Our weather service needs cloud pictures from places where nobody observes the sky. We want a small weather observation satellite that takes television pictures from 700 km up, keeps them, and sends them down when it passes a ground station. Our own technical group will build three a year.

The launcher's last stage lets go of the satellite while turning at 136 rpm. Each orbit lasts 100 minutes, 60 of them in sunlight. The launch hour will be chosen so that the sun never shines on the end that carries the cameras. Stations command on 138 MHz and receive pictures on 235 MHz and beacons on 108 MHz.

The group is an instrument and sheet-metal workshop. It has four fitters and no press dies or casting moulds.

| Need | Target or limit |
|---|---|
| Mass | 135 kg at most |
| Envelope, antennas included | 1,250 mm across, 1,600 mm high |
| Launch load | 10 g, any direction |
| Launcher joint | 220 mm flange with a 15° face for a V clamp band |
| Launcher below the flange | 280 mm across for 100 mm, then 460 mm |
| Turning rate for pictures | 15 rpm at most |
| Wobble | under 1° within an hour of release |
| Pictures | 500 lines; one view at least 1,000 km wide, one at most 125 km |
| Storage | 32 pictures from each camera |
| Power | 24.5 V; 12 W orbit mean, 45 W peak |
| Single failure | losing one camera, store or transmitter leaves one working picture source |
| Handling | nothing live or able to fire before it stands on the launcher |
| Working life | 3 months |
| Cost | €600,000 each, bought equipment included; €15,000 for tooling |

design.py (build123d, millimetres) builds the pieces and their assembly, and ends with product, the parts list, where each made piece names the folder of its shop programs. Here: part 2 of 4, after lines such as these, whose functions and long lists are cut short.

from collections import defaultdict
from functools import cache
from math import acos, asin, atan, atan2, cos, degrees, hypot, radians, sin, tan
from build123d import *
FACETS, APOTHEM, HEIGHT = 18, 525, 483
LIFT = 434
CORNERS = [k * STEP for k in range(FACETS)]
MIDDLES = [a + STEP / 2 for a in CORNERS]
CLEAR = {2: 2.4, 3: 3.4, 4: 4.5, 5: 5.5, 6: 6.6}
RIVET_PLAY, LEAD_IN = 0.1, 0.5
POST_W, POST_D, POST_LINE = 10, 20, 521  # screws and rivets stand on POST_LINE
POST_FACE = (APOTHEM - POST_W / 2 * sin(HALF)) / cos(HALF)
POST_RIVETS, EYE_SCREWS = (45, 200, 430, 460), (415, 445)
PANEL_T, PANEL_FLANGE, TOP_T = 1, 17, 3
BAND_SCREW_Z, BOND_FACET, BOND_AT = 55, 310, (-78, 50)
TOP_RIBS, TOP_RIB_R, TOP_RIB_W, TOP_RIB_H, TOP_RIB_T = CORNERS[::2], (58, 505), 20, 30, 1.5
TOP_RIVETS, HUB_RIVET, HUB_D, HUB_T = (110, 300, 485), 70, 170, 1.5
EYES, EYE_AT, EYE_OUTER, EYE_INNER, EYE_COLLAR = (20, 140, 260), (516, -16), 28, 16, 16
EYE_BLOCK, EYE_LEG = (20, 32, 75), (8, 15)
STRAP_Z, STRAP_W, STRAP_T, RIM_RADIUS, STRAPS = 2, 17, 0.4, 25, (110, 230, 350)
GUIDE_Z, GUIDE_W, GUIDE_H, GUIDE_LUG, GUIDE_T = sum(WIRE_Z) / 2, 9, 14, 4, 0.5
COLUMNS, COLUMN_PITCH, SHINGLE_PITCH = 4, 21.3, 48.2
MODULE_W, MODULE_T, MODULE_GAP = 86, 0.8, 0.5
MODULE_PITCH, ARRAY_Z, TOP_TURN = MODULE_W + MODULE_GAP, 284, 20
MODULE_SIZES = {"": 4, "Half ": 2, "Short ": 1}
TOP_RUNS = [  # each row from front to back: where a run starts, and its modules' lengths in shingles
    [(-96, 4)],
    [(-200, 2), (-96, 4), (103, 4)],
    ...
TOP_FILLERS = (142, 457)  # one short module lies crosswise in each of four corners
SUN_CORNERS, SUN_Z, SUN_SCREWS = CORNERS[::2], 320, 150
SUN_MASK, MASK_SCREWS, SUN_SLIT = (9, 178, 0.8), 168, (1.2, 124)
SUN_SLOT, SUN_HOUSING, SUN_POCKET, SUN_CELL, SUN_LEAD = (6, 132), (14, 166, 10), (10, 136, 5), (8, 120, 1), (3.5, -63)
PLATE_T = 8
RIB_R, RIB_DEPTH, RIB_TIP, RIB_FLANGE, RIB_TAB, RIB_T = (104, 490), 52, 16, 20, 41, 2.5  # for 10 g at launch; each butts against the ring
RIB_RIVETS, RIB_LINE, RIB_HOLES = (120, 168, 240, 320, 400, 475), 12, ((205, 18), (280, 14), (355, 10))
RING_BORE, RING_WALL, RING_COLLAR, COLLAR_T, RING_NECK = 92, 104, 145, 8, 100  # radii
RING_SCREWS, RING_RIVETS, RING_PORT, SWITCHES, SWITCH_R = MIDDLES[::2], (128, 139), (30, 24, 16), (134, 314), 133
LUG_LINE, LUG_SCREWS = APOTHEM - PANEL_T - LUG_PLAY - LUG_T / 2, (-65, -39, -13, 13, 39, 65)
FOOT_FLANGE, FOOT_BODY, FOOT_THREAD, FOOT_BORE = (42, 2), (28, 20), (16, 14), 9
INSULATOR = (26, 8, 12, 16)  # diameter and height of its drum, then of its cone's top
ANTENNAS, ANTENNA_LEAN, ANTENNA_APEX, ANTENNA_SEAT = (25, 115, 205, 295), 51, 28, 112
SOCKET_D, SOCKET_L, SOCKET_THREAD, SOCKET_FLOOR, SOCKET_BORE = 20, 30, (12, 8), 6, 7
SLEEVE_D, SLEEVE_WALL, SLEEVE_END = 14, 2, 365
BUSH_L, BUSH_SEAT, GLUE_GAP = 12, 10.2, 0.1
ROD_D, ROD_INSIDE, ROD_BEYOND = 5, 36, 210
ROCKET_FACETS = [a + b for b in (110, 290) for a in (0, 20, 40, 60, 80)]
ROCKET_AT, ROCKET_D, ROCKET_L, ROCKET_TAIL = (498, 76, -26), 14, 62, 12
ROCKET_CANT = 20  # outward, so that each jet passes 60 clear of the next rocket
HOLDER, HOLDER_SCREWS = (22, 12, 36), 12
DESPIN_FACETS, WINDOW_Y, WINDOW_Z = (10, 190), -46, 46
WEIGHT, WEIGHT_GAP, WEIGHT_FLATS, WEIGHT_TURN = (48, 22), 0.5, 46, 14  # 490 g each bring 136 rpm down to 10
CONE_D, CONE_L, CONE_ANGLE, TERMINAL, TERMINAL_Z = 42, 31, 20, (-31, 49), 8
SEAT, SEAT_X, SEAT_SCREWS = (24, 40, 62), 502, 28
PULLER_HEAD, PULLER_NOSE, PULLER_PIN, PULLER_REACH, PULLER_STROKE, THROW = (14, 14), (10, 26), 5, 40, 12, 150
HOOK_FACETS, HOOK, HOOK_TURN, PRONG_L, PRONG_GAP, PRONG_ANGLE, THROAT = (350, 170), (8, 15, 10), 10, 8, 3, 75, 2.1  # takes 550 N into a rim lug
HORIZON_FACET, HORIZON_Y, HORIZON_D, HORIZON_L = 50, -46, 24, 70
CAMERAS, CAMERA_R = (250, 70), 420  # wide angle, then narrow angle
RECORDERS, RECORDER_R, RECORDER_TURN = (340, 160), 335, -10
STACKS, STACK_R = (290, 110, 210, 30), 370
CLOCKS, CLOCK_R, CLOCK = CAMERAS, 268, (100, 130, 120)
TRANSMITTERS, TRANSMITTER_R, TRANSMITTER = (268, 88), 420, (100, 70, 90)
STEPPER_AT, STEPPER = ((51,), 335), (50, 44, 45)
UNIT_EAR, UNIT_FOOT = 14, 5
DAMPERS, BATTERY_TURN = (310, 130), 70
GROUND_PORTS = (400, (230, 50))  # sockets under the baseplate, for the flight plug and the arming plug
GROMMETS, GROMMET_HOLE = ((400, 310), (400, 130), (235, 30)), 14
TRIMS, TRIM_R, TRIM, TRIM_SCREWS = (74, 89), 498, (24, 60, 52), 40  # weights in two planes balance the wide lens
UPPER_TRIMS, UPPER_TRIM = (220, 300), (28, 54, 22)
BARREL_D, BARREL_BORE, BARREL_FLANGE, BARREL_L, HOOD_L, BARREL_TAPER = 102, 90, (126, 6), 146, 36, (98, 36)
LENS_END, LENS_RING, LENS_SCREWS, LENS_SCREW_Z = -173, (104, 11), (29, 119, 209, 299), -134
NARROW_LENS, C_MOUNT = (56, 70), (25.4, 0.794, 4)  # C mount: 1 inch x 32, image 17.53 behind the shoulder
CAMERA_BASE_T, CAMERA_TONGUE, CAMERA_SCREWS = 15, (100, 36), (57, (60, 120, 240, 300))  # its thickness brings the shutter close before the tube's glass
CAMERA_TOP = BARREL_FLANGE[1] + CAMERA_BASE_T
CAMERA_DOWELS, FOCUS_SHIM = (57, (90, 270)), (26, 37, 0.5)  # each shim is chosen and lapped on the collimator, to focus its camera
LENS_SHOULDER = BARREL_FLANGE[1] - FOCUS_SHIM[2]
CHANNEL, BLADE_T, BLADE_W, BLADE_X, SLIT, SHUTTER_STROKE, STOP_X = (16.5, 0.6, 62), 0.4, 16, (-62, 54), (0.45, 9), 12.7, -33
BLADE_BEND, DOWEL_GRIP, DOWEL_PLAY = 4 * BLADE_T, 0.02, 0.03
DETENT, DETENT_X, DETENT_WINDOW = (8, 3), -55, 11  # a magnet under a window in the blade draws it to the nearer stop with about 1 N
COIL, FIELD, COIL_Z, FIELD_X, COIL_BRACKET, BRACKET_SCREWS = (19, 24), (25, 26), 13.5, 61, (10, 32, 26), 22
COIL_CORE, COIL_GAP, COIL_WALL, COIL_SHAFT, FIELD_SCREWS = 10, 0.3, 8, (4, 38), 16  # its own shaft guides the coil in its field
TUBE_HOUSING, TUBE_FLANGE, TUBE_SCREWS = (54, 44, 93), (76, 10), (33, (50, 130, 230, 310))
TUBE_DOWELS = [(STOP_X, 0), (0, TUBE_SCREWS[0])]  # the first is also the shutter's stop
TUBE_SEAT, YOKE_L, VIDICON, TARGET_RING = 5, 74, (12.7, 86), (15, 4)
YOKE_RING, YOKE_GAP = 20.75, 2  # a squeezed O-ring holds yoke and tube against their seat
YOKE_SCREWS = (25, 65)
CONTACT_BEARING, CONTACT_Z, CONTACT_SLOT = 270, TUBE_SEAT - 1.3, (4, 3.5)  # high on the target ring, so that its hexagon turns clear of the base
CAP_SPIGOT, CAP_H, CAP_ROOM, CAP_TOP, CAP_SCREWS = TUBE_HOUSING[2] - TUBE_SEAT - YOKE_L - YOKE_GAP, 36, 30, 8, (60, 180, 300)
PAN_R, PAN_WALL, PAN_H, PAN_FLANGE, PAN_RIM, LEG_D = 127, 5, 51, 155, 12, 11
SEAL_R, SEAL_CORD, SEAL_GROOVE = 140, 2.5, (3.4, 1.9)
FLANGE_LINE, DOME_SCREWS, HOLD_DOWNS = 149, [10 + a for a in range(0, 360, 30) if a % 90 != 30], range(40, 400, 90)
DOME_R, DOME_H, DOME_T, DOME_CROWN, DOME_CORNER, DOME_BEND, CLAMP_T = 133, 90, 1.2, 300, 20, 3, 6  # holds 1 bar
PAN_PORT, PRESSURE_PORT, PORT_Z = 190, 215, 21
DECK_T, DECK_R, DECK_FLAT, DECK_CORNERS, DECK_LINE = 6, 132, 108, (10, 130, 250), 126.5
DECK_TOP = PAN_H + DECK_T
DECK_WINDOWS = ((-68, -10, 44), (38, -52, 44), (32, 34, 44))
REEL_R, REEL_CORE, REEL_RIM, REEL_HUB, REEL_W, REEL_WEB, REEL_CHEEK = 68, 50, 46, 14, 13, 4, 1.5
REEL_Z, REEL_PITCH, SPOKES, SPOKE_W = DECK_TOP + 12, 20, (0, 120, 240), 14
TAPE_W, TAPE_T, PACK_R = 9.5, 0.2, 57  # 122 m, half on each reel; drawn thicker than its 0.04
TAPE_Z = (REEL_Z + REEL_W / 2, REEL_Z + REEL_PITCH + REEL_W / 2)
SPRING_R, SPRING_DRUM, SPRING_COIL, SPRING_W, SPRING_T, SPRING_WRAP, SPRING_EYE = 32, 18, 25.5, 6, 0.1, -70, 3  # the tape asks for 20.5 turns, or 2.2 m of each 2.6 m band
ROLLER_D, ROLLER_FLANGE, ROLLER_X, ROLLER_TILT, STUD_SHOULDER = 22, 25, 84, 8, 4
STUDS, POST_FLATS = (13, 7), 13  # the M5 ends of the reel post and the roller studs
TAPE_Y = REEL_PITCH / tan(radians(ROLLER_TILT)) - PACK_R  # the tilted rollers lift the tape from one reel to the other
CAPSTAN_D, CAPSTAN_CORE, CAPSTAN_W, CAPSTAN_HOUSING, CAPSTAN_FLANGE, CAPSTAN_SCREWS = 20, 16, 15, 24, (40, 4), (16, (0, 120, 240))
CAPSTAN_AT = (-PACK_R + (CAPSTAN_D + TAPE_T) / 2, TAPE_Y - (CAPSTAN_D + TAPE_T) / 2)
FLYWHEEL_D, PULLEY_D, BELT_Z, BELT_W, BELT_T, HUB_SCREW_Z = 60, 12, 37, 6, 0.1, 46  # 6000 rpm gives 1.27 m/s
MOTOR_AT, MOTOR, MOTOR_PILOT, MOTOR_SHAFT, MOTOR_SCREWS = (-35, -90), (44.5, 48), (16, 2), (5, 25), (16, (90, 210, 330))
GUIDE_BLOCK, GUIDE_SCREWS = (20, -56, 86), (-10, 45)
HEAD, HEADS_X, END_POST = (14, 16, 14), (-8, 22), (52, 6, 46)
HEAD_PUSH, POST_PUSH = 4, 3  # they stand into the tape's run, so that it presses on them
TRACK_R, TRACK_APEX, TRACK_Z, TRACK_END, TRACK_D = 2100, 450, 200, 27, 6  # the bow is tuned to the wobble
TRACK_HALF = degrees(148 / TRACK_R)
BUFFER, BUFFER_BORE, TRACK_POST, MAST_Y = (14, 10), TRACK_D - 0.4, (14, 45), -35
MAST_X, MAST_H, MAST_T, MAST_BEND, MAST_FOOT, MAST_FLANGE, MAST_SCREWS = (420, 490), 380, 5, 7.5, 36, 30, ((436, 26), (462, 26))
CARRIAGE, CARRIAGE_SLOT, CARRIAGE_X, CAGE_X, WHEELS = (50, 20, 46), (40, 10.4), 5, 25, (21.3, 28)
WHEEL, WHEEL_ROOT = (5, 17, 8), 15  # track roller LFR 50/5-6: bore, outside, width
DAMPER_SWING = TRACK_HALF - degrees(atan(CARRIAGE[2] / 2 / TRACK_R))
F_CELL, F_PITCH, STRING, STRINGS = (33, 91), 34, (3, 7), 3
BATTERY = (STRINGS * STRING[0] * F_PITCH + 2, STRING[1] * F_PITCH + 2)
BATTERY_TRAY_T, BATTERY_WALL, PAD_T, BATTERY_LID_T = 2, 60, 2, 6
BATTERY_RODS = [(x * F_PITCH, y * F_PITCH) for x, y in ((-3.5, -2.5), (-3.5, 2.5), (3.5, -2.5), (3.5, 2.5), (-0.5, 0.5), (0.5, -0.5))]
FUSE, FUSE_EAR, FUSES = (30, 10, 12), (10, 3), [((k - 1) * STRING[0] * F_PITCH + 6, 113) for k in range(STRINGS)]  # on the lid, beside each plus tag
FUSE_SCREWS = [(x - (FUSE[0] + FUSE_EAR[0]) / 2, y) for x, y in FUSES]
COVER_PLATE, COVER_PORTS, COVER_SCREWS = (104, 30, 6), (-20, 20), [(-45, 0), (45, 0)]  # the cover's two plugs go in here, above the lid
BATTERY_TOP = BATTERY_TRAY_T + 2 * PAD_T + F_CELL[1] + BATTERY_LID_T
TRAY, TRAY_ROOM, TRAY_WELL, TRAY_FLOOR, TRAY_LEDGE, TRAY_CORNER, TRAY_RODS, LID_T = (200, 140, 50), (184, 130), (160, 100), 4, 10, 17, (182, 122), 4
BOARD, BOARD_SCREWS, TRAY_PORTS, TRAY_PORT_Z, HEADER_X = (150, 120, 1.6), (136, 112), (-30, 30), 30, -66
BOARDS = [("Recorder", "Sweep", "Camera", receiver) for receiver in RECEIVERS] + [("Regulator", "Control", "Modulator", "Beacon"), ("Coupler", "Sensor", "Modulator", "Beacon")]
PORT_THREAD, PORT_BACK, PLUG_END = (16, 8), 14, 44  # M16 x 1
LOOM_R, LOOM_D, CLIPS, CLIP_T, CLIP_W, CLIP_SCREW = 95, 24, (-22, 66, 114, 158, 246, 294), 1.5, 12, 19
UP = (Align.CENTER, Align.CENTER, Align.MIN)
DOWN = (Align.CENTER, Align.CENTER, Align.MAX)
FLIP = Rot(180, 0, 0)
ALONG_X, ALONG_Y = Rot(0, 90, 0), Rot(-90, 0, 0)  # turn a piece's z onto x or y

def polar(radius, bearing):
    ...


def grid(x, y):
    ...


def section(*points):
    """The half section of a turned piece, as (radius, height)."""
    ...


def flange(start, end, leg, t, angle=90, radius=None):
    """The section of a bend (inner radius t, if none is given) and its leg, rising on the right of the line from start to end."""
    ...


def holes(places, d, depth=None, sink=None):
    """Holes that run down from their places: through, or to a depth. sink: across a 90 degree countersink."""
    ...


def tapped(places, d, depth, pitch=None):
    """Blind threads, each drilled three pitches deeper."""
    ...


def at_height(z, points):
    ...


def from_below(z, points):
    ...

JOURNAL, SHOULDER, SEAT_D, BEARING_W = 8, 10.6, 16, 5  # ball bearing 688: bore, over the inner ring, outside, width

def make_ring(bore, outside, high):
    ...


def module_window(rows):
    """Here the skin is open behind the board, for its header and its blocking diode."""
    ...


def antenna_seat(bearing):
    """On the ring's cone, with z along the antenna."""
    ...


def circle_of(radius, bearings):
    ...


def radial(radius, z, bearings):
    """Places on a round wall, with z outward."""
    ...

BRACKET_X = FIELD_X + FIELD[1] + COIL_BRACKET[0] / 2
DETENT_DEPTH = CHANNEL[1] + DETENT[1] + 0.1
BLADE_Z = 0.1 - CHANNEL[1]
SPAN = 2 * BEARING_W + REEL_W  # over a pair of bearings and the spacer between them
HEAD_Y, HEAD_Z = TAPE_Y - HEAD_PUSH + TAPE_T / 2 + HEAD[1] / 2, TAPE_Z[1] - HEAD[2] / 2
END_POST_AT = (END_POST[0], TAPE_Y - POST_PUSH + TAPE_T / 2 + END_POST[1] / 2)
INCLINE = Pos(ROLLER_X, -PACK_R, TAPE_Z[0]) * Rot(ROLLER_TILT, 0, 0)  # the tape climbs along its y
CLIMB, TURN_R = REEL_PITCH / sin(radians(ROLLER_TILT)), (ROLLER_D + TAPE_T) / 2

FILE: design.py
ROLLER_SEATS = [INCLINE * Pos(0, y, -REEL_W / 2) for y in (TURN_R, CLIMB - TURN_R)]


def about(centre, points):
    return [(centre[0] + x, centre[1] + y) for x, y in points]


def pan_lines():
    """Its outside and its inside, each from the bottom up."""
    inside, under = PAN_R - PAN_WALL, PAN_H - PAN_RIM
    return ([(PAN_R - 1, 0), (PAN_R, 1), (PAN_R, under - 2), (PAN_R + 2, under), (PAN_FLANGE, under), (PAN_FLANGE, PAN_H)],
            [(0, 0), (0, PAN_WALL), (inside - 2, PAN_WALL), (inside, PAN_WALL + 2), (inside, PAN_H)])


@cache
def make_recorder_pan():
    outside, inside = pan_lines()
    with BuildPart() as pan:
        revolve(section(*outside, *reversed(inside)), Axis.Z)
        with BuildSketch(Plane.XY.offset(PAN_H)):
            Circle(SEAL_R + SEAL_GROOVE[0] / 2)
            Circle(SEAL_R - SEAL_GROOVE[0] / 2, mode=Mode.SUBTRACT)
        extrude(amount=-SEAL_GROOVE[1], mode=Mode.SUBTRACT)
        holes(at_height(PAN_H, circle_of(FLANGE_LINE, DOME_SCREWS)), 4, PAN_RIM)
        holes(at_height(PAN_H, circle_of(FLANGE_LINE, HOLD_DOWNS)), CLEAR[5], PAN_RIM)
        tapped(at_height(PAN_H, circle_of(DECK_LINE, DECK_CORNERS)), 4, 7)
        holes(radial(PAN_R, PORT_Z, [PAN_PORT]), PORT_THREAD[0], 8)
        holes(radial(PAN_R, PORT_Z, [PRESSURE_PORT]), 8, 8)
    return pan.part


def make_recorder_leg():
    return make_ring(CLEAR[5], LEG_D, PAN_H - PAN_RIM)


def dome_arcs(out=0):
    """Crown, knuckle and flare as (centre, radius, start, sweep), so far outside the dome's inner face."""
    knuckle, flare = DOME_R - DOME_CORNER, DOME_BEND + DOME_T
    slope = degrees(asin(knuckle / (DOME_CROWN - DOME_CORNER)))
    return [((0, DOME_CROWN), DOME_CROWN + out, -90, slope), ((knuckle, DOME_CROWN - knuckle / tan(radians(slope))), DOME_CORNER + out, slope - 90, 90 - slope),
            ((DOME_R + flare, DOME_H - flare), flare - out, 180, -90)]


def flange_holes(z, way):
    holes(at_height(z, circle_of(FLANGE_LINE, [way * a for a in DOME_SCREWS])), CLEAR[4], CLAMP_T)
    holes(at_height(z, circle_of(FLANGE_LINE, [way * a for a in HOLD_DOWNS])), CLEAR[5], CLAMP_T)


@cache
def make_recorder_dome():
    """As it lies on the mandrel: the inside of its top is z = 0, and it opens upward."""
    with BuildPart() as dome:
        with BuildSketch(Plane.XZ):
            with BuildLine():
                for out in (0, DOME_T):
                    crown, knuckle, flare = [CenterArc(*arc) for arc in dome_arcs(out)]
                    Line(knuckle @ 1, flare @ 0)
                    Line(flare @ 1, (PAN_FLANGE, DOME_H - out))
                Line((0, 0), (0, -DOME_T))
                Line((PAN_FLANGE, DOME_H), (PAN_FLANGE, DOME_H - DOME_T))
            make_face()
        revolve(axis=Axis.Z)
        flange_holes(DOME_H, -1)
    return dome.part


@cache
def make_clamp_ring():
    """Presses the dome's thin flange onto the seal all round."""
    with BuildPart() as ring:
        with BuildSketch():
            Circle(PAN_FLANGE)
            Circle(DOME_R + DOME_T + DOME_BEND + 0.3, mode=Mode.SUBTRACT)
        extrude(amount=CLAMP_T)
        flange_holes(CLAMP_T, 1)
    return ring.part


@cache
def make_seal(radius):
    with BuildPart() as seal:
        Torus(radius, SEAL_CORD / 2)
    return seal.part


@cache
def make_recorder_deck():
    """Its top face is z = 0."""
    with BuildPart() as deck:
        with BuildSketch():
            Circle(DECK_R)
            RegularPolygon(2 * DECK_FLAT, 3, rotation=DECK_CORNERS[0], mode=Mode.INTERSECT)
        extrude(amount=-DECK_T)
        for x, y, d in DECK_WINDOWS:
            holes([Pos(x, y)], d)
        holes([Pos()], 5.1)
        holes([Pos(CAPSTAN_AT)], SEAT_D - 2)
        holes([Pos(MOTOR_AT)], MOTOR_PILOT[0] + 0.1)
        holes([Pos(p) for p in about(CAPSTAN_AT, circle_of(*CAPSTAN_SCREWS))], 3)
        holes([Pos(p) for p in about(MOTOR_AT, circle_of(*MOTOR_SCREWS))], CLEAR[3])
        holes([Pos(END_POST_AT)], 4)
        holes([Pos(p) for p in circle_of(DECK_LINE, DECK_CORNERS) + [(ROLLER_X, y) for y in GUIDE_SCREWS] + [(x, HEAD_Y) for x in HEADS_X]], CLEAR[4])
    return deck.part


def m5_end(z, way, length):
    """From the axis outward: an M5 stud with its relief, on a shoulder at z."""
    return (0, z + way * length), (1.9, z + way * length), (2.5, z + way * (length - 0.6)), (2.5, z + way * 1.6), (1.95, z + way * 1.6), (1.95, z)


def journal(z0, z1):
    """From a shoulder at z0 to a chamfered end at z1, which stops short of the last ring's face."""
    way = 1 if z1 > z0 else -1
    return (SHOULDER / 2 - 0.1, z0), (JOURNAL / 2, z0), (JOURNAL / 2, z1 - way * 0.3), (JOURNAL / 2 - 0.3, z1)


@cache
def make_bearing_post(shoulder, length, stud):
    """It seats on z = 0 and carries bearings from its shoulder up."""
    top = shoulder + length - 0.3
    with BuildPart() as post:
        revolve(section(*m5_end(0, -1, stud), (8, 0), (8, 2.5), (SHOULDER / 2 - 0.1, 2.5), *journal(shoulder, top), *reversed(m5_end(top, 1, 8))), Axis.Z)
        with BuildSketch():  # spanner flats
            with GridLocations(1, POST_FLATS + 5, 1, 2):
                Rectangle(20, 5)
        extrude(amount=2.5, mode=Mode.SUBTRACT)
    return post.part


def make_reel_post():
    return make_bearing_post(REEL_Z - DECK_TOP, REEL_PITCH + REEL_W, STUDS[0])


def make_roller_stud():
    return make_bearing_post(STUD_SHOULDER, 2 * BEARING_W, STUDS[1])


def make_inner_spacer():
    return make_ring(JOURNAL + 0.1, SHOULDER - 0.2, REEL_W)


def make_outer_spacer():
    return make_ring(SEAT_D - 2.5, SEAT_D - 0.1, REEL_W)


def bearing_bore(top):
    """Down from the top: a lip, then the seat of two bearings with its lead-in."""
    lip, r = SEAT_D / 2 - 1, SEAT_D / 2 + 0.015  # with room for retaining compound
    return (lip, top), (lip, 2 * BEARING_W), (r, 2 * BEARING_W), (r, 0.3), (r + 0.3, 0)


SPRING_TURN = -degrees(acos((REEL_HUB + SPRING_COIL / 2) / SPRING_R))  # where the band, crossing over from its coil, meets the hub
HOOKS = [a + SPRING_TURN + SPRING_WRAP for a in SPOKES]


def cheeks(core, rim):
    """From the bottom up: the tape's bed between two cheeks."""
    low, high = REEL_CHEEK, REEL_W - REEL_CHEEK
    return [(rim, 0), (rim, low), (core, low), (core, high), (rim, high), (rim, REEL_W)]


@cache
def make_reel():
    with BuildPart() as reel:
        revolve(section(*cheeks(REEL_CORE, REEL_R), *bearing_bore(REEL_W)), Axis.Z)
        with BuildSketch(Plane.XY.offset(REEL_WEB)):
            Circle(REEL_RIM)
            Circle(REEL_HUB, mode=Mode.SUBTRACT)
        extrude(amount=REEL_W, mode=Mode.SUBTRACT)
        with BuildSketch() as windows:
            Circle(REEL_RIM - 2)
            Circle(REEL_HUB + 5, mode=Mode.SUBTRACT)
            with PolarLocations(REEL_RIM / 2, len(SPOKES)):
                Rectangle(REEL_RIM, SPOKE_W, mode=Mode.SUBTRACT)
            fillet(windows.vertices(), 5.5)
        extrude(amount=REEL_WEB, mode=Mode.SUBTRACT)
        holes(at_height(REEL_WEB, circle_of(SPRING_R, SPOKES)), 3)
        holes(at_height(REEL_W, circle_of(REEL_HUB - 1, [-a for a in HOOKS])), SPRING_EYE)  # the springs' ends hook in here
    return reel.part


SPRING_Z = REEL_PITCH + 0.2


@cache
def make_spring_pillar():
    step, top = SPRING_Z - 0.4 - REEL_WEB, SPRING_Z + SPRING_W + 0.5 - REEL_WEB
    with BuildPart() as pillar:
        revolve(section((1.6, 0), (4, 0), (4, step), (2.47, step), (2.47, top), (1.6, top)), Axis.Z)
    return pillar.part


def make_spring_drum():
    return make_ring(5, SPRING_DRUM, SPRING_W + 0.6)


@cache
def make_tension_spring():
    """A band that is coiled on its drum, bent back the other way round the upper reel's hub, and hooked there. Three give the tape 1.3 to 1.7 N."""
    halves, inner, drum = 8, (SPRING_DRUM + SPRING_T) / 2, Vector(SPRING_R, 0)  # four of its 38 turns are drawn
    rise = (SPRING_COIL / 2 - SPRING_T / 2 - inner) / halves
    with BuildPart() as spring:
        with BuildSketch():
            with BuildLine():
                for k in range(halves):
                    start = SPRING_TURN + 180 * (k + 1)
                    turn = CenterArc(drum - Vector(polar(rise / 2, start)), inner + (k + 0.5) * rise, start, 180)
                Line(turn @ 1, CenterArc((0, 0), REEL_HUB + SPRING_T / 2, SPRING_TURN, SPRING_WRAP) @ 0)
            trace(line_width=SPRING_T)
            with Locations(polar(REEL_HUB - 1, SPRING_TURN + SPRING_WRAP)):
                Circle(SPRING_EYE / 2 - 0.05)
            with Locations(drum):
                Circle(SPRING_DRUM / 2 + 2 * SPRING_T)
                Circle(SPRING_DRUM / 2 - 0.1, mode=Mode.SUBTRACT)
        extrude(amount=SPRING_W)
    return spring.part


@cache
def make_roller():
    with BuildPart() as roller:
        revolve(section(*cheeks(ROLLER_D / 2, ROLLER_FLANGE / 2), *bearing_bore(REEL_W)), Axis.Z)
    return roller.part


@cache
def make_guide_block():
    """In the recorder's own frame: a wedge that carries both rollers."""
    width, start, end = GUIDE_BLOCK
    faces = [seat * Pos(0, 0, -STUD_SHOULDER) for seat in ROLLER_SEATS]
    high = [faces[0].position.Z + (y - faces[0].position.Y) * tan(radians(ROLLER_TILT)) for y in (start, end)]
    with BuildPart() as block:
        with BuildSketch(Plane.YZ.offset(ROLLER_X)):
            Polygon((start, DECK_TOP), (end, DECK_TOP), (end, high[1]), (start, high[0]), align=None)
        extrude(amount=width / 2, both=True)
        holes(faces, 5)
        tapped(from_below(DECK_TOP, [(ROLLER_X, y) for y in GUIDE_SCREWS]), 4, 7)
    return block.part


@cache
def make_capstan_housing():
    r, (flange_d, flange_t), seat = CAPSTAN_HOUSING / 2, CAPSTAN_FLANGE, SEAT_D / 2
    with BuildPart() as housing:
        revolve(section((seat + 0.3, 0), (flange_d / 2, 0), (flange_d / 2, flange_t), (r, flange_t), (r, SPAN + 2), (seat - 1, SPAN + 2), (seat - 1, SPAN), (seat, SPAN), (seat, 0.3)), Axis.Z)
        holes(at_height(flange_t, circle_of(*CAPSTAN_SCREWS)), CLEAR[3], flange_t)
    return housing.part


FLYWHEEL_Z = BELT_Z - 5


@cache
def make_capstan():
    """Heights as in the recorder."""
    r, low, high, end = CAPSTAN_CORE / 2 - 0.02, TAPE_Z[1] - CAPSTAN_W / 2, TAPE_Z[1] + CAPSTAN_W / 2, FLYWHEEL_Z + 0.3
    with BuildPart() as capstan:
        revolve(section((0, high), (r - LEAD_IN, high), (r, high - LEAD_IN), (r, low), (SHOULDER / 2 - 0.1, low), *journal(DECK_TOP + SPAN, end), *reversed(m5_end(end, -1, 8))), Axis.Z)
    return capstan.part


@cache
def make_flywheel():
    r, bore, boss, face, hub = FLYWHEEL_D / 2, JOURNAL / 2 + 0.01, SHOULDER / 2 - 0.1, 2 * BELT_Z - FLYWHEEL_Z, PAN_H - 1
    with BuildPart() as wheel:
        revolve(section((bore, FLYWHEEL_Z), (r - LEAD_IN, FLYWHEEL_Z), (r, FLYWHEEL_Z + LEAD_IN), (r, face - LEAD_IN), (r - LEAD_IN, face), (10, face), (10, hub), (boss, hub), (boss, DECK_TOP), (bore, DECK_TOP)), Axis.Z)
        holes(radial(10, HUB_SCREW_Z, [0]), 3, 10)
    return wheel.part


@cache
def make_motor_pulley():
    r, rim, bore, low, high = PULLEY_D / 2, PULLEY_D / 2 + 1.5, MOTOR_SHAFT[0] / 2 + 0.01, BELT_Z - BELT_W / 2 - 0.5, BELT_Z + BELT_W / 2 + 0.5
    with BuildPart() as pulley:
        revolve(section((bore, FLYWHEEL_Z), (rim, FLYWHEEL_Z), (rim, low), (r, low), (r, high), (rim, high), (rim, PAN_H - 1), (bore, PAN_H - 1)), Axis.Z)
        holes(radial(rim, HUB_SCREW_Z, [0]), 3, rim)
    return pulley.part


@cache
def make_motor_stator():
    with BuildPart() as motor:
        Cylinder(MOTOR[0] / 2, MOTOR[1], align=UP)
        chamfer(motor.edges().sort_by(Axis.Z)[-1], 2)
        Cylinder(MOTOR_PILOT[0] / 2, MOTOR_PILOT[1], align=DOWN)
        holes(from_below(-MOTOR_PILOT[1], [(0, 0)]), MOTOR_SHAFT[0] + 0.06, MOTOR[1] - 4)
        holes(from_below(0, circle_of(*MOTOR_SCREWS)), 3, 8)
    return motor.part


@cache
def make_motor_rotor():
    with BuildPart() as rotor:
        with Locations((0, 0, -MOTOR_SHAFT[1])):
            Cylinder(MOTOR_SHAFT[0] / 2, MOTOR_SHAFT[1] + MOTOR[1] - 6.1, align=UP)
    return rotor.part


def belt_outline(grow):
    large, small, line = FLYWHEEL_D / 2 + grow, PULLEY_D / 2 + grow, Vector(MOTOR_AT) - Vector(CAPSTAN_AT)
    bearing, spread = degrees(atan2(line.Y, line.X)), degrees(acos((large - small) / line.length))
    with BuildSketch(mode=Mode.PRIVATE) as sketch:
        with BuildLine():
            wheel = CenterArc(CAPSTAN_AT, large, bearing + spread, 360 - 2 * spread)
            pulley = CenterArc(MOTOR_AT, small, bearing - spread, 2 * spread)
            Line(wheel @ 1, pulley @ 0)
            Line(pulley @ 1, wheel @ 0)
        make_face()
    return sketch.sketch


@cache
def make_belt():
    with BuildPart() as belt:
        extrude(belt_outline(BELT_T) - belt_outline(0), BELT_W / 2, both=True)
    return belt.part


def ribbon(radius, *points):
    """The tape seen along the rollers' axes."""
    with BuildSketch(mode=Mode.PRIVATE) as sketch:
        with BuildLine():
            for k, corner in enumerate(points[1:-1]):
                before, after = (Vector(p) - Vector(corner) for p in (points[k], points[k + 2]))
                start, end = (Vector(corner) + v.normalized() * radius for v in (before, after))
                if (start - (last if k else Vector(points[0]))).length > 0.01:
                    Line(last if k else points[0], start)
                last = TangentArc(start, end, tangent=-before) @ 1
            if (last - Vector(points[-1])).length > 0.01:
                Line(last, points[-1])
        trace(line_width=TAPE_T)
    return sketch.sketch


@cache
def make_tape():
    """From the lower pack, up over the rollers, past the heads and round the capstan to the upper pack."""
    across = Rot(0, 90, 0)  # a section square to x
    low, high = Pos(0, -PACK_R, TAPE_Z[0]), Pos(END_POST[0] + 2, TAPE_Y - POST_PUSH, TAPE_Z[1])
    with BuildPart() as tape:
        for z in TAPE_Z:
            with BuildSketch(Plane.XY.offset(z)):
                Circle(PACK_R + TAPE_T)
                Circle(REEL_CORE, mode=Mode.SUBTRACT)
            extrude(amount=TAPE_W / 2, both=True)
        for level, tilted in ((low, INCLINE), (high, INCLINE * Pos(0, CLIMB))):
            with BuildSketch(level * across, tilted * across):
                Rectangle(TAPE_W, TAPE_T)
            loft(ruled=True)
        extrude(INCLINE * ribbon(TURN_R, (0, 0), (TURN_R, 0), (TURN_R, CLIMB), (0, CLIMB)), TAPE_W / 2, both=True)
        run = [(END_POST[0] + 2, POST_PUSH), (END_POST[0] - 2, POST_PUSH), (HEADS_X[1] + 1.5, HEAD_PUSH), (HEADS_X[0] - 1.5, HEAD_PUSH), (CAPSTAN_AT[0], 0)]
        with BuildSketch(Plane.XY.offset(TAPE_Z[1])):
            Polygon(*[(x, TAPE_Y - push + side * TAPE_T / 2) for side in (1, -1) for x, push in run[::side]], align=None)
        extrude(amount=TAPE_W / 2, both=True)
        extrude(Pos(0, 0, TAPE_Z[1]) * ribbon((CAPSTAN_D + TAPE_T) / 2, (CAPSTAN_AT[0], TAPE_Y), (-PACK_R, TAPE_Y), (-PACK_R, 0)), TAPE_W / 2, both=True)
    return tape.part


@cache
def make_head():
    with BuildPart() as head:
        with BuildSketch() as outline:
            Rectangle(*HEAD[:2])
            fillet(outline.vertices().group_by(Axis.Y)[0], HEAD[0] / 2 - 1)
        extrude(amount=HEAD[2])
        holes([FLIP], 4, 9)
    return head.part


@cache
def make_head_block():
    """In the recorder's own frame; the heads are set against its ledge."""
    front, back = HEAD_Y - 6, HEAD_Y + HEAD[1] / 2
    with BuildPart() as block:
        with BuildSketch(Plane.YZ.offset(sum(HEADS_X) / 2)):
            Polygon((front, DECK_TOP), (back + 3, DECK_TOP), (back + 3, HEAD_Z + 3), (back, HEAD_Z + 3), (back, HEAD_Z), (front, HEAD_Z), align=None)
        extrude(amount=(HEADS_X[1] - HEADS_X[0] + HEAD[0]) / 2, both=True)
        holes(at_height(HEAD_Z, [(x, HEAD_Y) for x in HEADS_X]), CLEAR[4])
    return block.part


@cache
def make_stud_sensor(d, length, thread, stud):
    with BuildPart() as sensor:
        Cylinder(d / 2, length, align=UP)
        Cylinder(thread / 2, stud, align=DOWN)
        with BuildSketch():
            RegularPolygon((d + 2) / 2, 6, major_radius=False)
        extrude(amount=4)
    return sensor.part


# ======== Wobble dampers
def on_track(angle):
    """A place on the bowed rod, with z along it."""
    return Pos(TRACK_APEX - TRACK_R, 0, TRACK_Z) * Rot(0, -angle, 0) * Pos(TRACK_R, 0, 0)


TRACK_ENDS = [on_track(-TRACK_HALF) * FLIP, on_track(TRACK_HALF)]
CAGE = on_track(-DAMPER_SWING) * Pos(CAGE_X, MAST_Y - MAST_T, 0) * ALONG_Y  # a pin puller holds the carriage here for the launch
TRACK_POSTS = [end * Pos(0, 0, BUFFER[1] + TRACK_POST[0] / 2) for end in TRACK_ENDS]


@cache
def make_damper_track():
    low, high = [(end * Pos(0, 0, TRACK_END)).position for end in TRACK_ENDS]
    with BuildPart() as track:
        with BuildLine():
            bow = ThreePointArc(*[on_track(k * TRACK_HALF).position for k in (-1, 0, 1)])
            Line(low, bow @ 0)
            Line(bow @ 1, high)
        with BuildSketch(Plane(origin=low, z_dir=bow % 0)):
            Circle(TRACK_D / 2)
        sweep()
    return track.part


def make_damper_buffer():
    return make_ring(BUFFER_BORE, *BUFFER)


@cache
def make_damper_mast():
    """x is the radius, y up from the baseplate."""
    (inner, outer), edge = MAST_X, MAST_BEND + MAST_T
    with BuildPart() as mast:
        with BuildSketch() as outline:
            Polygon((inner, edge), (outer, edge), (outer, 100), (TRACK_APEX + 12, MAST_H), (inner + edge, MAST_H),
                    (inner + edge, 52), (inner + edge + 5, 52), (inner + edge + 5, 44), (inner, 44), align=None)
            fillet(outline.vertices().sort_by_distance((outer, MAST_H))[0], 10)
            with Locations(*[(p.position.X, p.position.Z) for p in TRACK_POSTS]):
                Circle(CLEAR[5] / 2, mode=Mode.SUBTRACT)
            with Locations((CAGE.position.X, CAGE.position.Z)):
                Circle(PULLER_NOSE[0] / 2, mode=Mode.SUBTRACT)
        extrude(amount=MAST_T)
        extrude(flange((inner, edge), (outer, edge), MAST_FOOT - edge, MAST_T, radius=MAST_BEND), outer - inner)
        extrude(flange((inner + edge, MAST_H), (inner + edge, 52), MAST_FLANGE - edge, MAST_T, radius=MAST_BEND), MAST_H - 52)
        holes([Pos(x, 0, z) * Rot(90, 0, 0) for x, z in MAST_SCREWS], CLEAR[5], MAST_T)
    return mast.part


@cache
def make_track_post():
    d, length = TRACK_POST
    with BuildPart() as post:
        Cylinder(d / 2, length, align=UP)
        chamfer(post.edges().filter_by(GeomType.CIRCLE), LEAD_IN)
        tapped([FLIP], 5, 10)
        holes([Pos(d / 2, 0, -MAST_Y) * ALONG_X], TRACK_D + 0.1)
        holes([Pos(0, 0, length)], 4, length + MAST_Y)
    return post.part


@cache
def make_carriage():
    """The rod runs along z, through a slot that opens toward the drum's axis."""
    with BuildPart() as carriage:
        with Locations((CARRIAGE_X, 0, 0)):
            Box(*CARRIAGE)
        with Locations((CARRIAGE_X - CARRIAGE[0] / 2, 0, 0)):
            Box(*CARRIAGE_SLOT, CARRIAGE[2], align=(Align.MIN, Align.CENTER, Align.CENTER), mode=Mode.SUBTRACT)
        holes([Pos(x, CARRIAGE[1] / 2, z) * ALONG_Y for x, z in grid(*WHEELS)], WHEEL[0] - DOWEL_GRIP)
        holes([Pos(CAGE_X, CARRIAGE[1] / 2, 0) * ALONG_Y], PULLER_PIN + 1)
    return carriage.part


@cache
def make_damper_wheel():
    (bore, outside, width), groove = WHEEL, TRACK_D / 2 + 0.2
    with BuildPart() as wheel:
        Cylinder(outside / 2, width - 1)
        Cylinder(bore / 2 + 1.5, width)
        Torus(WHEEL_ROOT / 2 + groove, groove, mode=Mode.SUBTRACT)
        holes([Pos(0, 0, width / 2)], bore)
    return wheel.part


# ======== Battery, electronics and harness
@cache
def make_battery_string():
    cells = [((c - 1) * F_PITCH, (-1) ** c * (r - 3) * F_PITCH) for c in range(STRING[0]) for r in range(STRING[1])]
    with BuildPart() as string:
        with Locations(*cells):
            Cylinder(F_CELL[0] / 2, F_CELL[1], align=UP)
        for k, ((x0, y0), (x1, y1)) in enumerate(zip(cells, cells[1:])):  # welded links, above and below in turn
            with Locations(((x0 + x1) / 2, (y0 + y1) / 2, 0.25 + (k % 2) * (F_CELL[1] - 0.5))):
                Box(8, 8, 0.5)
        with Locations(*[(k * F_PITCH, k * BATTERY[1] / 2, F_CELL[1] - 2) for k in (-1, 1)]):  # its two solder tags
            Box(8, 14, 0.8)
    return string.part


@cache
def make_battery_tray():
    x, y = (v / 2 for v in BATTERY)
    with BuildPart() as tray:
        with BuildSketch():
            Rectangle(*BATTERY)
            with GridLocations(*BATTERY, 2, 2):
                Rectangle(6, 6, mode=Mode.SUBTRACT)
            with Locations(*BATTERY_RODS):
                Circle(CLEAR[5] / 2, mode=Mode.SUBTRACT)
        extrude(amount=BATTERY_TRAY_T)
        for k in (1, -1):
            extrude(flange((k * x, -k * (y - 3)), (k * x, k * (y - 3)), BATTERY_WALL, BATTERY_TRAY_T), 2 * y - 6)
            extrude(flange((k * (x - 3), k * y), (-k * (x - 3), k * y), BATTERY_WALL, BATTERY_TRAY_T), 2 * x - 6)
    return tray.part


@cache
def make_battery_sheet(t, lid=False):
    with BuildPart() as sheet:
        with BuildSketch():
            RectangleRounded(BATTERY[0] - 2, BATTERY[1] - 2, 12)
        extrude(amount=t)
        holes(at_height(t, BATTERY_RODS), CLEAR[5])
        if lid:
            holes(at_height(t, circle_of(LOOM_R - CLIP_SCREW, CLIPS) + FUSE_SCREWS), 4)
            holes(at_height(t, COVER_SCREWS), 5)
    return sheet.part


@cache
def make_battery_fuse():
    """A shrouded holder with a lead at each end, and an ear for its screw."""
    ear = -(FUSE[0] + FUSE_EAR[0]) / 2
    with BuildPart() as fuse:
        Box(*FUSE, align=UP)
        with Locations((ear, 0, 0)):
            Box(FUSE_EAR[0], FUSE[1], FUSE_EAR[1], align=UP)
        holes([Pos(ear, 0, FUSE_EAR[1])], CLEAR[4])
    return fuse.part


@cache
def make_connector_plate():
    with BuildPart() as plate:
        with BuildSketch():
            RectangleRounded(*COVER_PLATE[:2], 6)
        extrude(amount=COVER_PLATE[2])
        holes(at_height(COVER_PLATE[2], COVER_SCREWS), CLEAR[5])
        holes(at_height(COVER_PLATE[2], [(x, 0) for x in COVER_PORTS]), PORT_THREAD[0])
    return plate.part


@cache
def make_tray():
    """The plugs stand at its -x end."""
    with BuildPart() as tray:
        with BuildSketch():
            RectangleRounded(*TRAY[:2], 6)
        extrude(amount=TRAY[2])
        with BuildSketch(Plane.XY.offset(TRAY_LEDGE)) as room:
            Rectangle(*TRAY_ROOM)
            chamfer(room.vertices(), TRAY_CORNER)
            fillet(room.vertices(), 10)
        extrude(amount=TRAY[2], mode=Mode.SUBTRACT)
        with BuildSketch(Plane.XY.offset(TRAY_FLOOR)):
            RectangleRounded(*TRAY_WELL, 10)
        extrude(amount=TRAY[2], mode=Mode.SUBTRACT)
        holes(at_height(TRAY[2], grid(*TRAY_RODS)), CLEAR[5])
        holes(at_height(TRAY_LEDGE, grid(*BOARD_SCREWS)), 3)
        holes([Pos(-TRAY[0] / 2, y, TRAY_PORT_Z) * Rot(0, -90, 0) for y in TRAY_PORTS], PORT_THREAD[0], 10)
    return tray.part


@cache
def make_tray_lid():
    with BuildPart() as lid:
        with BuildSketch():
            RectangleRounded(*TRAY[:2], 6)
        extrude(amount=LID_T)
        holes(at_height(LID_T, grid(*TRAY_RODS)), CLEAR[5])
    return lid.part


@cache
def make_board():
    with BuildPart() as board:
        Box(*BOARD, align=UP)
        holes(at_height(BOARD[2], grid(*BOARD_SCREWS)), 3.2)
    return board.part


@cache
def make_connector():
    with BuildPart() as connector:
        Cylinder(PORT_THREAD[0] / 2, PORT_THREAD[1], align=DOWN)
        Cylinder(5.5, PORT_BACK, align=DOWN)
        with BuildSketch():
            RegularPolygon(10, 6, major_radius=False)
        extrude(amount=3)
        Cylinder(PORT_THREAD[0] / 2, 13, align=UP)
        with BuildSketch(Plane.XY.offset(13)):  # the keyed mouth
            Circle(5.5)
            with Locations((5.5, 0)):
                Rectangle(3, 2, mode=Mode.SUBTRACT)
        extrude(amount=-8, mode=Mode.SUBTRACT)
    return connector.part


@cache
def make_plug(lead=True):
    """Without a lead it is closed at the back, and only links its contacts."""
    r = PORT_THREAD[0] / 2
    tail = [(r, 34), (6, PLUG_END), (0, PLUG_END)] if lead else [(r, 22), (0, 22)]
    with BuildPart() as plug:
        revolve(section((0, 6), (5.4, 6), (5.4, 13), (r, 13), (r, 4), (10, 4), (10, 17), (r, 17), *tail), Axis.Z)
        with Locations((5.5, 0, 6)):
            Box(3.2, 2.2, 7, align=UP, mode=Mode.SUBTRACT)
    return plug.part


def unit_screws(size):
    return grid(size[0] + UNIT_EAR, size[1] - 16)


@cache
def make_boxed_unit(size, ports):
    with BuildPart() as unit:
        with BuildSketch():
            RectangleRounded(size[0] + 2 * UNIT_EAR, size[1], 5)
        extrude(amount=UNIT_FOOT)
        with BuildSketch():
            RectangleRounded(*size[:2], 5)
        extrude(amount=size[2])
        holes(at_height(UNIT_FOOT, unit_screws(size)), CLEAR[5])
        holes(at_height(size[2], [(x, 0) for x in ports]), PORT_THREAD[0], PORT_BACK + 2)
    return unit.part


@cache
def make_loom_clip():
    """The loom runs along y; the screw stands at -x."""
    r = LOOM_D / 2 + CLIP_T
    with BuildPart() as clip:
        with BuildSketch(Plane.XZ):
            with Locations((0, r)):
                Circle(r)
            Rectangle(CLIP_SCREW + 6, 2 * CLIP_T, align=(Align.MAX, Align.MIN))
            with Locations((0, r)):
                Circle(LOOM_D / 2, mode=Mode.SUBTRACT)
        extrude(amount=CLIP_W / 2, both=True)
        holes([Pos(-CLIP_SCREW, 0, 2 * CLIP_T)], CLEAR[4])
    return clip.part


@cache
def make_grommet():
    r = GROMMET_HOLE / 2
    with BuildPart() as grommet:
        revolve(section((r - 2, -3), (r - 0.5, -3), (r + 0.5, 0), (r, 0), (r, PLATE_T), (r + 3, PLATE_T), (r + 3, PLATE_T + 2), (r - 2, PLATE_T + 2)), Axis.Z)
    return grommet.part


@cache
def make_balance_weight(size, pitch, screw):
    with BuildPart() as weight:
        Box(*size, align=UP)
        holes(at_height(size[2], [(0, k * pitch / 2) for k in (-1, 1)]), CLEAR[screw])
    return weight.part


def make_lower_weight():
    return make_balance_weight(TRIM, TRIM_SCREWS, 5)


def make_upper_weight():
    return make_balance_weight(UPPER_TRIM, EYE_SCREWS[1] - EYE_SCREWS[0], 4)


# ======== Where every copy stands, seen from the baseplate's underside
SAT = Pos(0, 0, LIFT)
FACE = Plane(origin=(0, 0, 0), x_dir=(0, 1, 0), z_dir=(1, 0, 0)).location  # y upright, z outward
HERE = Pos()


def turned(bearings, *places):
    return [Rot(0, 0, a) * p for a in bearings for p in places]


def within(frames, *places):
    return [frame * p for frame in frames for p in places]


def standing(bearings, radius, turn=0):
    return turned(bearings, Pos(radius, 0, PLATE_T) * Rot(0, 0, turn))


def room_under(place, rows):
    """From a top module's window to the nearest rib, or to the hub."""
    spot = (place * Pos(module_window(rows))).position
    across = [abs(p.Y - RIB_LINE + TOP_RIB_W / 2) - TOP_RIB_W / 2 for p in (spot.rotate(Axis.Z, -a) for a in TOP_RIBS) if p.X > 0]
    return min(*across, hypot(spot.X, spot.Y) - HUB_D / 2)


def top_modules(rows):
    """Each lies with its window at the end that has more room."""
    top = [(n, Pos(start + (sum(run[:k]) + n / 2) * SHINGLE_PITCH + k * MODULE_GAP, (row - (len(TOP_RUNS) - 1) / 2) * MODULE_PITCH, HEIGHT) * Rot(0, 0, 90))
           for row, runs in enumerate(TOP_RUNS) for start, *run in runs for k, n in enumerate(run)]
    top += [(1, Pos(x, y, HEIGHT)) for x, y in grid(2 * TOP_FILLERS[0], 2 * TOP_FILLERS[1])]
    return [max(p, p * Rot(0, 0, 180), key=lambda place: room_under(place, rows)) for p in turned([TOP_TURN], *[p for n, p in top if n == rows])]


SIDE_MODULES = turned(MIDDLES, *[Pos(APOTHEM, y, ARRAY_Z + z) * FACE * Rot(0, 0, 180 * (z < 0)) for y, z in grid(MODULE_PITCH, 4 * SHINGLE_PITCH + MODULE_GAP)])
TOP_WINDOWS = [p for rows in MODULE_SIZES.values() for p in within(top_modules(rows), Pos(module_window(rows)))]

def modules(rows):
    return (SIDE_MODULES if rows == 4 else []) + top_modules(rows)


def slices(kind):
    return [frame * Pos(0, 0, level * TRAY[2]) for frame, kinds in zip(STACK, BOARDS) for level, name in enumerate(kinds) if kind in (name, None)]


CAMERA, RECORDER, STACK = standing(CAMERAS, CAMERA_R, -90), standing(RECORDERS, RECORDER_R, RECORDER_TURN), standing(STACKS, STACK_R)
DAMPER, (PACK,), ANTENNA = standing(DAMPERS, 0), standing([BATTERY_TURN], 0), [antenna_seat(a) for a in ANTENNAS]
DESPIN, (HORIZON,) = turned(DESPIN_FACETS, Pos(SEAT_X, WINDOW_Y)), turned([HORIZON_FACET], Pos(SEAT_X, HORIZON_Y))
PULLERS = DESPIN + within(DAMPER, CAGE)
WEIGHTS, BOND = turned(DESPIN_FACETS, Pos(APOTHEM, WINDOW_Y, WINDOW_Z) * FACE * Rot(0, 0, WEIGHT_TURN)), turned([BOND_FACET], Pos(APOTHEM, *BOND_AT) * FACE)
HOLDERS, SUN = turned(ROCKET_FACETS, Pos(ROCKET_AT[:2]) * Rot(0, 0, ROCKET_CANT)), turned(SUN_CORNERS, Pos(POST_FACE, 0, SUN_Z) * FACE)
TUBE, SHUTTER = within(CAMERA, Pos(0, 0, CAMERA_TOP)), within(CAMERA, Pos(0, 0, CAMERA_TOP + COIL_Z) * ALONG_X)
LOWER_REEL, UPPER_REEL = Pos(0, 0, REEL_Z), Pos(0, 0, REEL_Z + REEL_PITCH + REEL_W) * FLIP
REELS, ROLLERS, CAPSTAN, DRIVE = within(RECORDER, LOWER_REEL, UPPER_REEL), within(RECORDER, *ROLLER_SEATS), within(RECORDER, Pos(CAPSTAN_AT)), within(RECORDER, Pos(MOTOR_AT))
SPOKE, PAIR = within(within(RECORDER, LOWER_REEL), *turned(SPOKES, HERE)), (HERE, Pos(0, 0, BEARING_W))
RUNNER, PANEL = within(DAMPER, on_track(-DAMPER_SWING)), Pos(APOTHEM, 0, 0) * FACE * Rot(0, 180, 0)
CLIP = within([PACK], *turned(CLIPS, Pos(LOOM_R, 0, BATTERY_TOP)))
COVER_TOP = BATTERY_TOP + PAN_H - PAN_RIM + COVER_PLATE[2]  # its spacers are the same as the recorders' legs
PANELS = "Side panel, Despin panel, Horizon panel, Bonding panel"
CLOCK_PORTS, TRANSMITTER_PORTS = (0,), (-25, 25)
STACK_H, POST_SIDE = len(BOARDS[0]) * TRAY[2], POST_W / 2 + PANEL_T
WHIP_BASE, WHIP_END = HEIGHT + FOOT_BODY[1], HEIGHT - FOOT_THREAD[1] - 3
PORTS = {  # z points out of the unit
    "Tray": within(slices(None), *[Pos(-TRAY[0] / 2, y, TRAY_PORT_Z) * Rot(0, -90, 0) for y in TRAY_PORTS]),
    "Camera": within(TUBE, Pos(0, 0, TUBE_HOUSING[2] + CAP_H)),
    "Recorder": within(RECORDER, *radial(PAN_R, PORT_Z, [PAN_PORT])),
    "Clock": within(standing(CLOCKS, CLOCK_R), *[Pos(x, 0, CLOCK[2]) for x in CLOCK_PORTS]),
    "Transmitter": within(standing(TRANSMITTERS, TRANSMITTER_R), *[Pos(x, 0, TRANSMITTER[2]) for x in TRANSMITTER_PORTS]),
    "Stepper": within(standing(*STEPPER_AT), Pos(0, 0, STEPPER[2])),
    "Cover": within([PACK], *[Pos(x, 0, COVER_TOP) for x in COVER_PORTS]),
}
GROUND = from_below(0, circle_of(*GROUND_PORTS))

AT = {
    "Base rib": turned(CORNERS, ALONG_Y),
    "Rib rivet": turned(CORNERS, *[Pos(r, RIB_LINE, PLATE_T) for r in RIB_RIVETS]),
    "Ring screw": at_height(PLATE_T, circle_of((RING_BORE + RING_WALL) / 2, RING_SCREWS)),
    "Collar rivet": turned(CORNERS, *[Pos(r, RIB_LINE, -RIB_DEPTH - COLLAR_T) * FLIP for r in RING_RIVETS]),
    "Separation switch": at_height(-RIB_DEPTH - COLLAR_T, circle_of(SWITCH_R, SWITCHES)),
    "Rim lug": turned(MIDDLES, Pos(LUG_LINE, 0, PLATE_T) * FACE),
    "Lug screw": turned(MIDDLES, *from_below(0, [(LUG_LINE, y) for y in LUG_SCREWS])),
    "Grommet": [Pos(polar(*g)) for g in GROMMETS],
    "Balance weight": standing(TRIMS, TRIM_R),
    "Balance screw": within(standing(TRIMS, TRIM_R), *at_height(TRIM[2], [(0, k * TRIM_SCREWS / 2) for k in (-1, 1)])),

    "Side panel": turned([a for a in MIDDLES if a not in (*DESPIN_FACETS, HORIZON_FACET, BOND_FACET)], PANEL),
    "Despin panel": turned(DESPIN_FACETS, PANEL),
    "Horizon panel": turned([HORIZON_FACET], PANEL),
    "Bonding panel": turned([BOND_FACET], PANEL),
    "Bonding screw": BOND,
    "Bonding nut": within(BOND, Pos(0, 0, -PANEL_T) * FLIP),
    "Corner post": turned([a for a in CORNERS if a not in SUN_CORNERS], Pos(POST_FACE, 0, 0)),
    "Sensor post": turned(SUN_CORNERS, Pos(POST_FACE, 0, 0)),
    "Post rivet": [Rot(0, 0, a) * Pos(POST_LINE, POST_SIDE, z) * ALONG_Y for a in CORNERS for z in POST_RIVETS],
    "Eye block": turned(EYES, Pos(POST_FACE - POST_D, 0, HEIGHT - TOP_T)),
    "Eye block screw": turned(EYES, *[Pos(POST_FACE - POST_D - EYE_LEG[0], 0, z) * Rot(0, -90, 0) for z in EYE_SCREWS]),
    "Upper weight": turned(UPPER_TRIMS, Pos(POST_FACE - POST_D, 0, sum(EYE_SCREWS) / 2) * FACE * FLIP),
    "Upper weight screw": turned(UPPER_TRIMS, *[Pos(POST_FACE - POST_D - UPPER_TRIM[2], 0, z) * Rot(0, -90, 0) for z in EYE_SCREWS]),
    "Lifting eye": turned(EYES, Pos(*EYE_AT, HEIGHT)),
    "Top rib": turned(TOP_RIBS, Pos(0, RIB_LINE, HEIGHT - TOP_T - TOP_RIB_H / 2) * Rot(90, 0, 0)),
    "Top rivet": turned(TOP_RIBS, *[Pos(r, 0, HEIGHT) for r in TOP_RIVETS]),
    "Hub rivet": turned(TOP_RIBS, Pos(HUB_RIVET, 0, HEIGHT - TOP_T - TOP_RIB_H - HUB_T) * FLIP),
    "Top screw": turned(CORNERS, Pos(POST_LINE, 0, HEIGHT)),
    "Post screw": turned(CORNERS, Pos(POST_LINE, 0, 0) * FLIP),
    "Ring lead bush": radial(RING_BORE + 1, -RING_PORT[1], RING_PORT[:1]),
    "Band screw": turned([a for a in MIDDLES if a not in HOOK_FACETS], Pos(APOTHEM, 0, BAND_SCREW_Z) * FACE),
    "Rim strap": turned(STRAPS, Pos(0, 0, STRAP_Z)),
    "Wire guide": turned(CORNERS, Pos(POST_FACE, 0, GUIDE_Z) * FACE),
    "Guide screw": turned(CORNERS, Pos(POST_FACE + GUIDE_T, 0, GUIDE_Z) * FACE),
    **{f"{size}module board".capitalize(): modules(rows) for size, rows in MODULE_SIZES.items()},
    **{f"{size}cell string".capitalize(): within(modules(rows), Pos(0, 0, MODULE_T)) for size, rows in MODULE_SIZES.items()},
    "Sun mask": SUN,
    "Sun housing": within(SUN, Pos(0, 0, -POST_D)),
    "Sun cell": within(SUN, Pos(0, 0, -POST_D - SUN_POCKET[2])),
    "Sun lead bush": within(SUN, Pos(0, SUN_LEAD[1], -POST_D - SUN_HOUSING[2])),
    "Sun screw": within(SUN, *[Pos(0, k * SUN_SCREWS / 2, SUN_MASK[2]) for k in (-1, 1)]),
    "Mask screw": within(SUN, *[Pos(0, k * MASK_SCREWS / 2, SUN_MASK[2]) for k in (-1, 1)]),

    "Whip rod nut": [Pos(0, 0, WHIP_BASE + INSULATOR[3]), Pos(0, 0, WHIP_END) * FLIP],
    "Antenna socket": ANTENNA,
    "Antenna sleeve": within(ANTENNA, Pos(0, 0, SOCKET_FLOOR)),
    "Antenna bush": within(ANTENNA, Pos(0, 0, SOCKET_FLOOR + BUSH_L) * FLIP, Pos(0, 0, SLEEVE_END - BUSH_L)),
    "Antenna rod": within(ANTENNA, Pos(0, 0, -ROD_INSIDE)),

    "Rocket holder": HOLDERS,
    "Holder screw": within(HOLDERS, *at_height(PLATE_T, [(k * HOLDER_SCREWS / 2, 0) for k in (-1, 1)])),
    "Spin rocket": within(HOLDERS, Pos(0, 0, ROCKET_AT[2]) * ALONG_Y),
    "Rocket screw": within(HOLDERS, Pos(ROCKET_D / 2 - 0.05 + 5, 0, ROCKET_AT[2]) * ALONG_X),
    "Despin seat": within(DESPIN, Pos(0, 0, PLATE_T)),
    "Seat screw": within(DESPIN + [HORIZON], *from_below(0, [(0, k * SEAT_SCREWS / 2) for k in (-1, 1)])),
    "Despin weight": WEIGHTS,
    "Wire terminal": within(WEIGHTS, Pos(TERMINAL[0], 0, TERMINAL_Z) * ALONG_X),
    "Terminal nut": within(WEIGHTS, *radial(WEIGHT_FLATS / 2, TERMINAL_Z, (0, 180))),
    "Pin puller": PULLERS,
    "Puller pin": PULLERS,
    "Despin hook": turned(HOOK_FACETS, Pos(APOTHEM, 0, BAND_SCREW_Z) * Rot(-HOOK_TURN, 0, 0)),
    "Hook screw": turned(HOOK_FACETS, Pos(APOTHEM + HOOK[0], 0, BAND_SCREW_Z) * FACE),
    "Horizon bracket": [HORIZON * Pos(0, 0, PLATE_T)],
    "Horizon sensor": [HORIZON * Pos(SEAT[0] / 2 + 8, 0, WINDOW_Z) * ALONG_X],
    "Horizon screw": [HORIZON * Pos(0, 0, WINDOW_Z + HORIZON_D / 2 + 16)],

    "Wide barrel": CAMERA[:1],
    "Narrow barrel": CAMERA[1:],
    "Wide lens": CAMERA[:1],
    "Narrow lens": CAMERA[1:],
    "Wide front glass": within(CAMERA[:1], Pos(0, 0, LENS_END)),
    "Narrow front glass": within(CAMERA[1:], Pos(0, 0, -NARROW_LENS[1])),
    "Lens screw": within(CAMERA[:1], *radial(BARREL_BORE / 2 - 0.2 + 6, LENS_SCREW_Z, LENS_SCREWS)),
    "Focus shim": within(CAMERA, Pos(0, 0, LENS_SHOULDER)),
    "Camera dowel": within(TUBE, *at_height(-27, circle_of(*CAMERA_DOWELS))),
    "Camera base": TUBE,
    "Camera screw": within(TUBE, *at_height(0, circle_of(*CAMERA_SCREWS))),
    "Shutter stop": within(TUBE, Pos(*TUBE_DOWELS[0], -8)),
    "Housing dowel": within(TUBE, Pos(*TUBE_DOWELS[1], -8)),
    "Shutter magnet": within(TUBE, Pos(DETENT_X, 0, -DETENT_DEPTH)),
    "Shutter blade": within(TUBE, Pos(0, 0, BLADE_Z)),
    "Shutter coil": within(SHUTTER, Pos(0, 0, BLADE_X[1])),
    "Blade screw": within(SHUTTER, Pos(0, 0, BLADE_X[1] - BLADE_T) * FLIP),
    "Shutter field": within(SHUTTER, Pos(0, 0, FIELD_X)),
    "Field screw": within(SHUTTER, *[Pos(k * FIELD_SCREWS / 2, 0, BRACKET_X + COIL_BRACKET[0] / 2) for k in (-1, 1)]),
    "Coil bracket": within(TUBE, Pos(BRACKET_X, 0, 0)),
    "Bracket screw": within(TUBE, *from_below(-CAMERA_BASE_T, [(BRACKET_X, k * BRACKET_SCREWS / 2) for k in (-1, 1)])),
    "Tube housing": TUBE,
    "Housing screw": within(TUBE, *at_height(TUBE_FLANGE[1], circle_of(*TUBE_SCREWS))),
    "Tube seat": TUBE,
    "Vidicon": within(TUBE, Pos(0, 0, TUBE_SEAT - TARGET_RING[1])),
    "Yoke": within(TUBE, Pos(0, 0, TUBE_SEAT)),
    "Yoke screw": within(TUBE, *[p for z in YOKE_SCREWS for p in radial(TUBE_HOUSING[1] / 2 - 0.1 + 6, z, [180])]),
    "Target contact": within(TUBE, *radial(TUBE_FLANGE[0] / 2, CONTACT_Z, [CONTACT_BEARING])),
    "Yoke ring": within(TUBE, Pos(0, 0, TUBE_SEAT + YOKE_L + YOKE_GAP / 2)),
    "Tube socket": within(TUBE, Pos(0, 0, TUBE_SEAT - TARGET_RING[1] + VIDICON[1])),
    "Tube cap": within(TUBE, Pos(0, 0, TUBE_HOUSING[2])),
    "Cap screw": within(TUBE, *radial(TUBE_HOUSING[0] / 2, TUBE_HOUSING[2] - CAP_SPIGOT / 2, CAP_SCREWS)),

    "Recorder pan": RECORDER,
    "Recorder seal": within(RECORDER, Pos(0, 0, PAN_H - SEAL_GROOVE[1] + SEAL_CORD / 2)),
    "Recorder dome": within(RECORDER, Pos(0, 0, PAN_H + DOME_H) * FLIP),
    "Clamp ring": within(RECORDER, Pos(0, 0, PAN_H + DOME_T)),
    "Dome screw": within(RECORDER, *at_height(PAN_H + DOME_T + CLAMP_T, circle_of(FLANGE_LINE, DOME_SCREWS))),
    "Recorder leg": within(RECORDER, *at_height(0, circle_of(FLANGE_LINE, HOLD_DOWNS))),
    "Recorder bolt": within(RECORDER, *at_height(PAN_H + DOME_T + CLAMP_T, circle_of(FLANGE_LINE, HOLD_DOWNS))),
    "Pressure sensor": within(RECORDER, *[p * FLIP for p in radial(PAN_R - PAN_WALL - 0.25, PORT_Z, [PRESSURE_PORT])]),
    "Recorder deck": within(RECORDER, Pos(0, 0, DECK_TOP)),
    "Deck screw": within(RECORDER, *at_height(DECK_TOP, circle_of(DECK_LINE, DECK_CORNERS))),
    "Reel post": within(RECORDER, Pos(0, 0, DECK_TOP)),
    "Post nut": within(RECORDER, Pos(0, 0, PAN_H) * FLIP),
    "Reel": REELS,
    "Reel inner ring": within(REELS, *PAIR),
    "Reel outer ring": within(REELS, *PAIR),
    "Reel spacer": within(RECORDER, LOWER_REEL * Pos(0, 0, 2 * BEARING_W)),
    "Reel washer": within(RECORDER, UPPER_REEL * FLIP),
    "Reel nut": within(RECORDER, UPPER_REEL * FLIP * Pos(0, 0, 1)),
    "Spring pillar": within(SPOKE, Pos(SPRING_R, 0, REEL_WEB)),
    "Spring drum": within(SPOKE, Pos(SPRING_R, 0, SPRING_Z - 0.3)),
    "Tension spring": within(SPOKE, Pos(0, 0, SPRING_Z)),
    "Pillar screw": within(SPOKE, Pos(SPRING_R, 0, SPRING_Z + SPRING_W + 0.5)),
    "Guide block": RECORDER,
    "Block screw": within(RECORDER, *from_below(PAN_H, [(ROLLER_X, y) for y in GUIDE_SCREWS])),
    "Roller stud": within(ROLLERS, Pos(0, 0, -STUD_SHOULDER)),
    "Tape roller": ROLLERS,
    "Roller inner ring": within(ROLLERS, *PAIR),
    "Roller outer ring": within(ROLLERS, *PAIR),
    "Roller washer": within(ROLLERS, Pos(0, 0, 2 * BEARING_W)),
    "Roller nut": within(ROLLERS, Pos(0, 0, 2 * BEARING_W + 1)),
    "Capstan housing": within(CAPSTAN, Pos(0, 0, DECK_TOP)),
    "Capstan screw": within(CAPSTAN, *at_height(DECK_TOP + CAPSTAN_FLANGE[1], circle_of(*CAPSTAN_SCREWS))),
    "Capstan inner ring": within(CAPSTAN, *[Pos(0, 0, DECK_TOP + z) for z in (SPAN - BEARING_W, 0)]),
    "Capstan outer ring": within(CAPSTAN, *[Pos(0, 0, DECK_TOP + z) for z in (SPAN - BEARING_W, 0)]),
    "Capstan spacer": within(CAPSTAN, Pos(0, 0, DECK_TOP + BEARING_W)),
    "Outer spacer": within(CAPSTAN, Pos(0, 0, DECK_TOP + BEARING_W)),
    "Capstan": CAPSTAN,
    "Capstan tyre": within(CAPSTAN, Pos(0, 0, TAPE_Z[1] - CAPSTAN_W / 2)),
    "Flywheel": CAPSTAN,
    "Flywheel screw": within(CAPSTAN, *radial(JOURNAL / 2 + 5, HUB_SCREW_Z, [0])),
    "Capstan washer": within(CAPSTAN, Pos(0, 0, FLYWHEEL_Z) * FLIP),
    "Capstan nut": within(CAPSTAN, Pos(0, 0, FLYWHEEL_Z - 1) * FLIP),
    "Motor stator": within(DRIVE, Pos(0, 0, DECK_TOP)),
    "Motor rotor": within(DRIVE, Pos(0, 0, DECK_TOP)),
    "Motor screw": within(DRIVE, *from_below(PAN_H, circle_of(*MOTOR_SCREWS))),
    "Motor pulley": DRIVE,
    "Pulley screw": within(DRIVE, *radial(MOTOR_SHAFT[0] / 2 + 5, HUB_SCREW_Z, [0])),
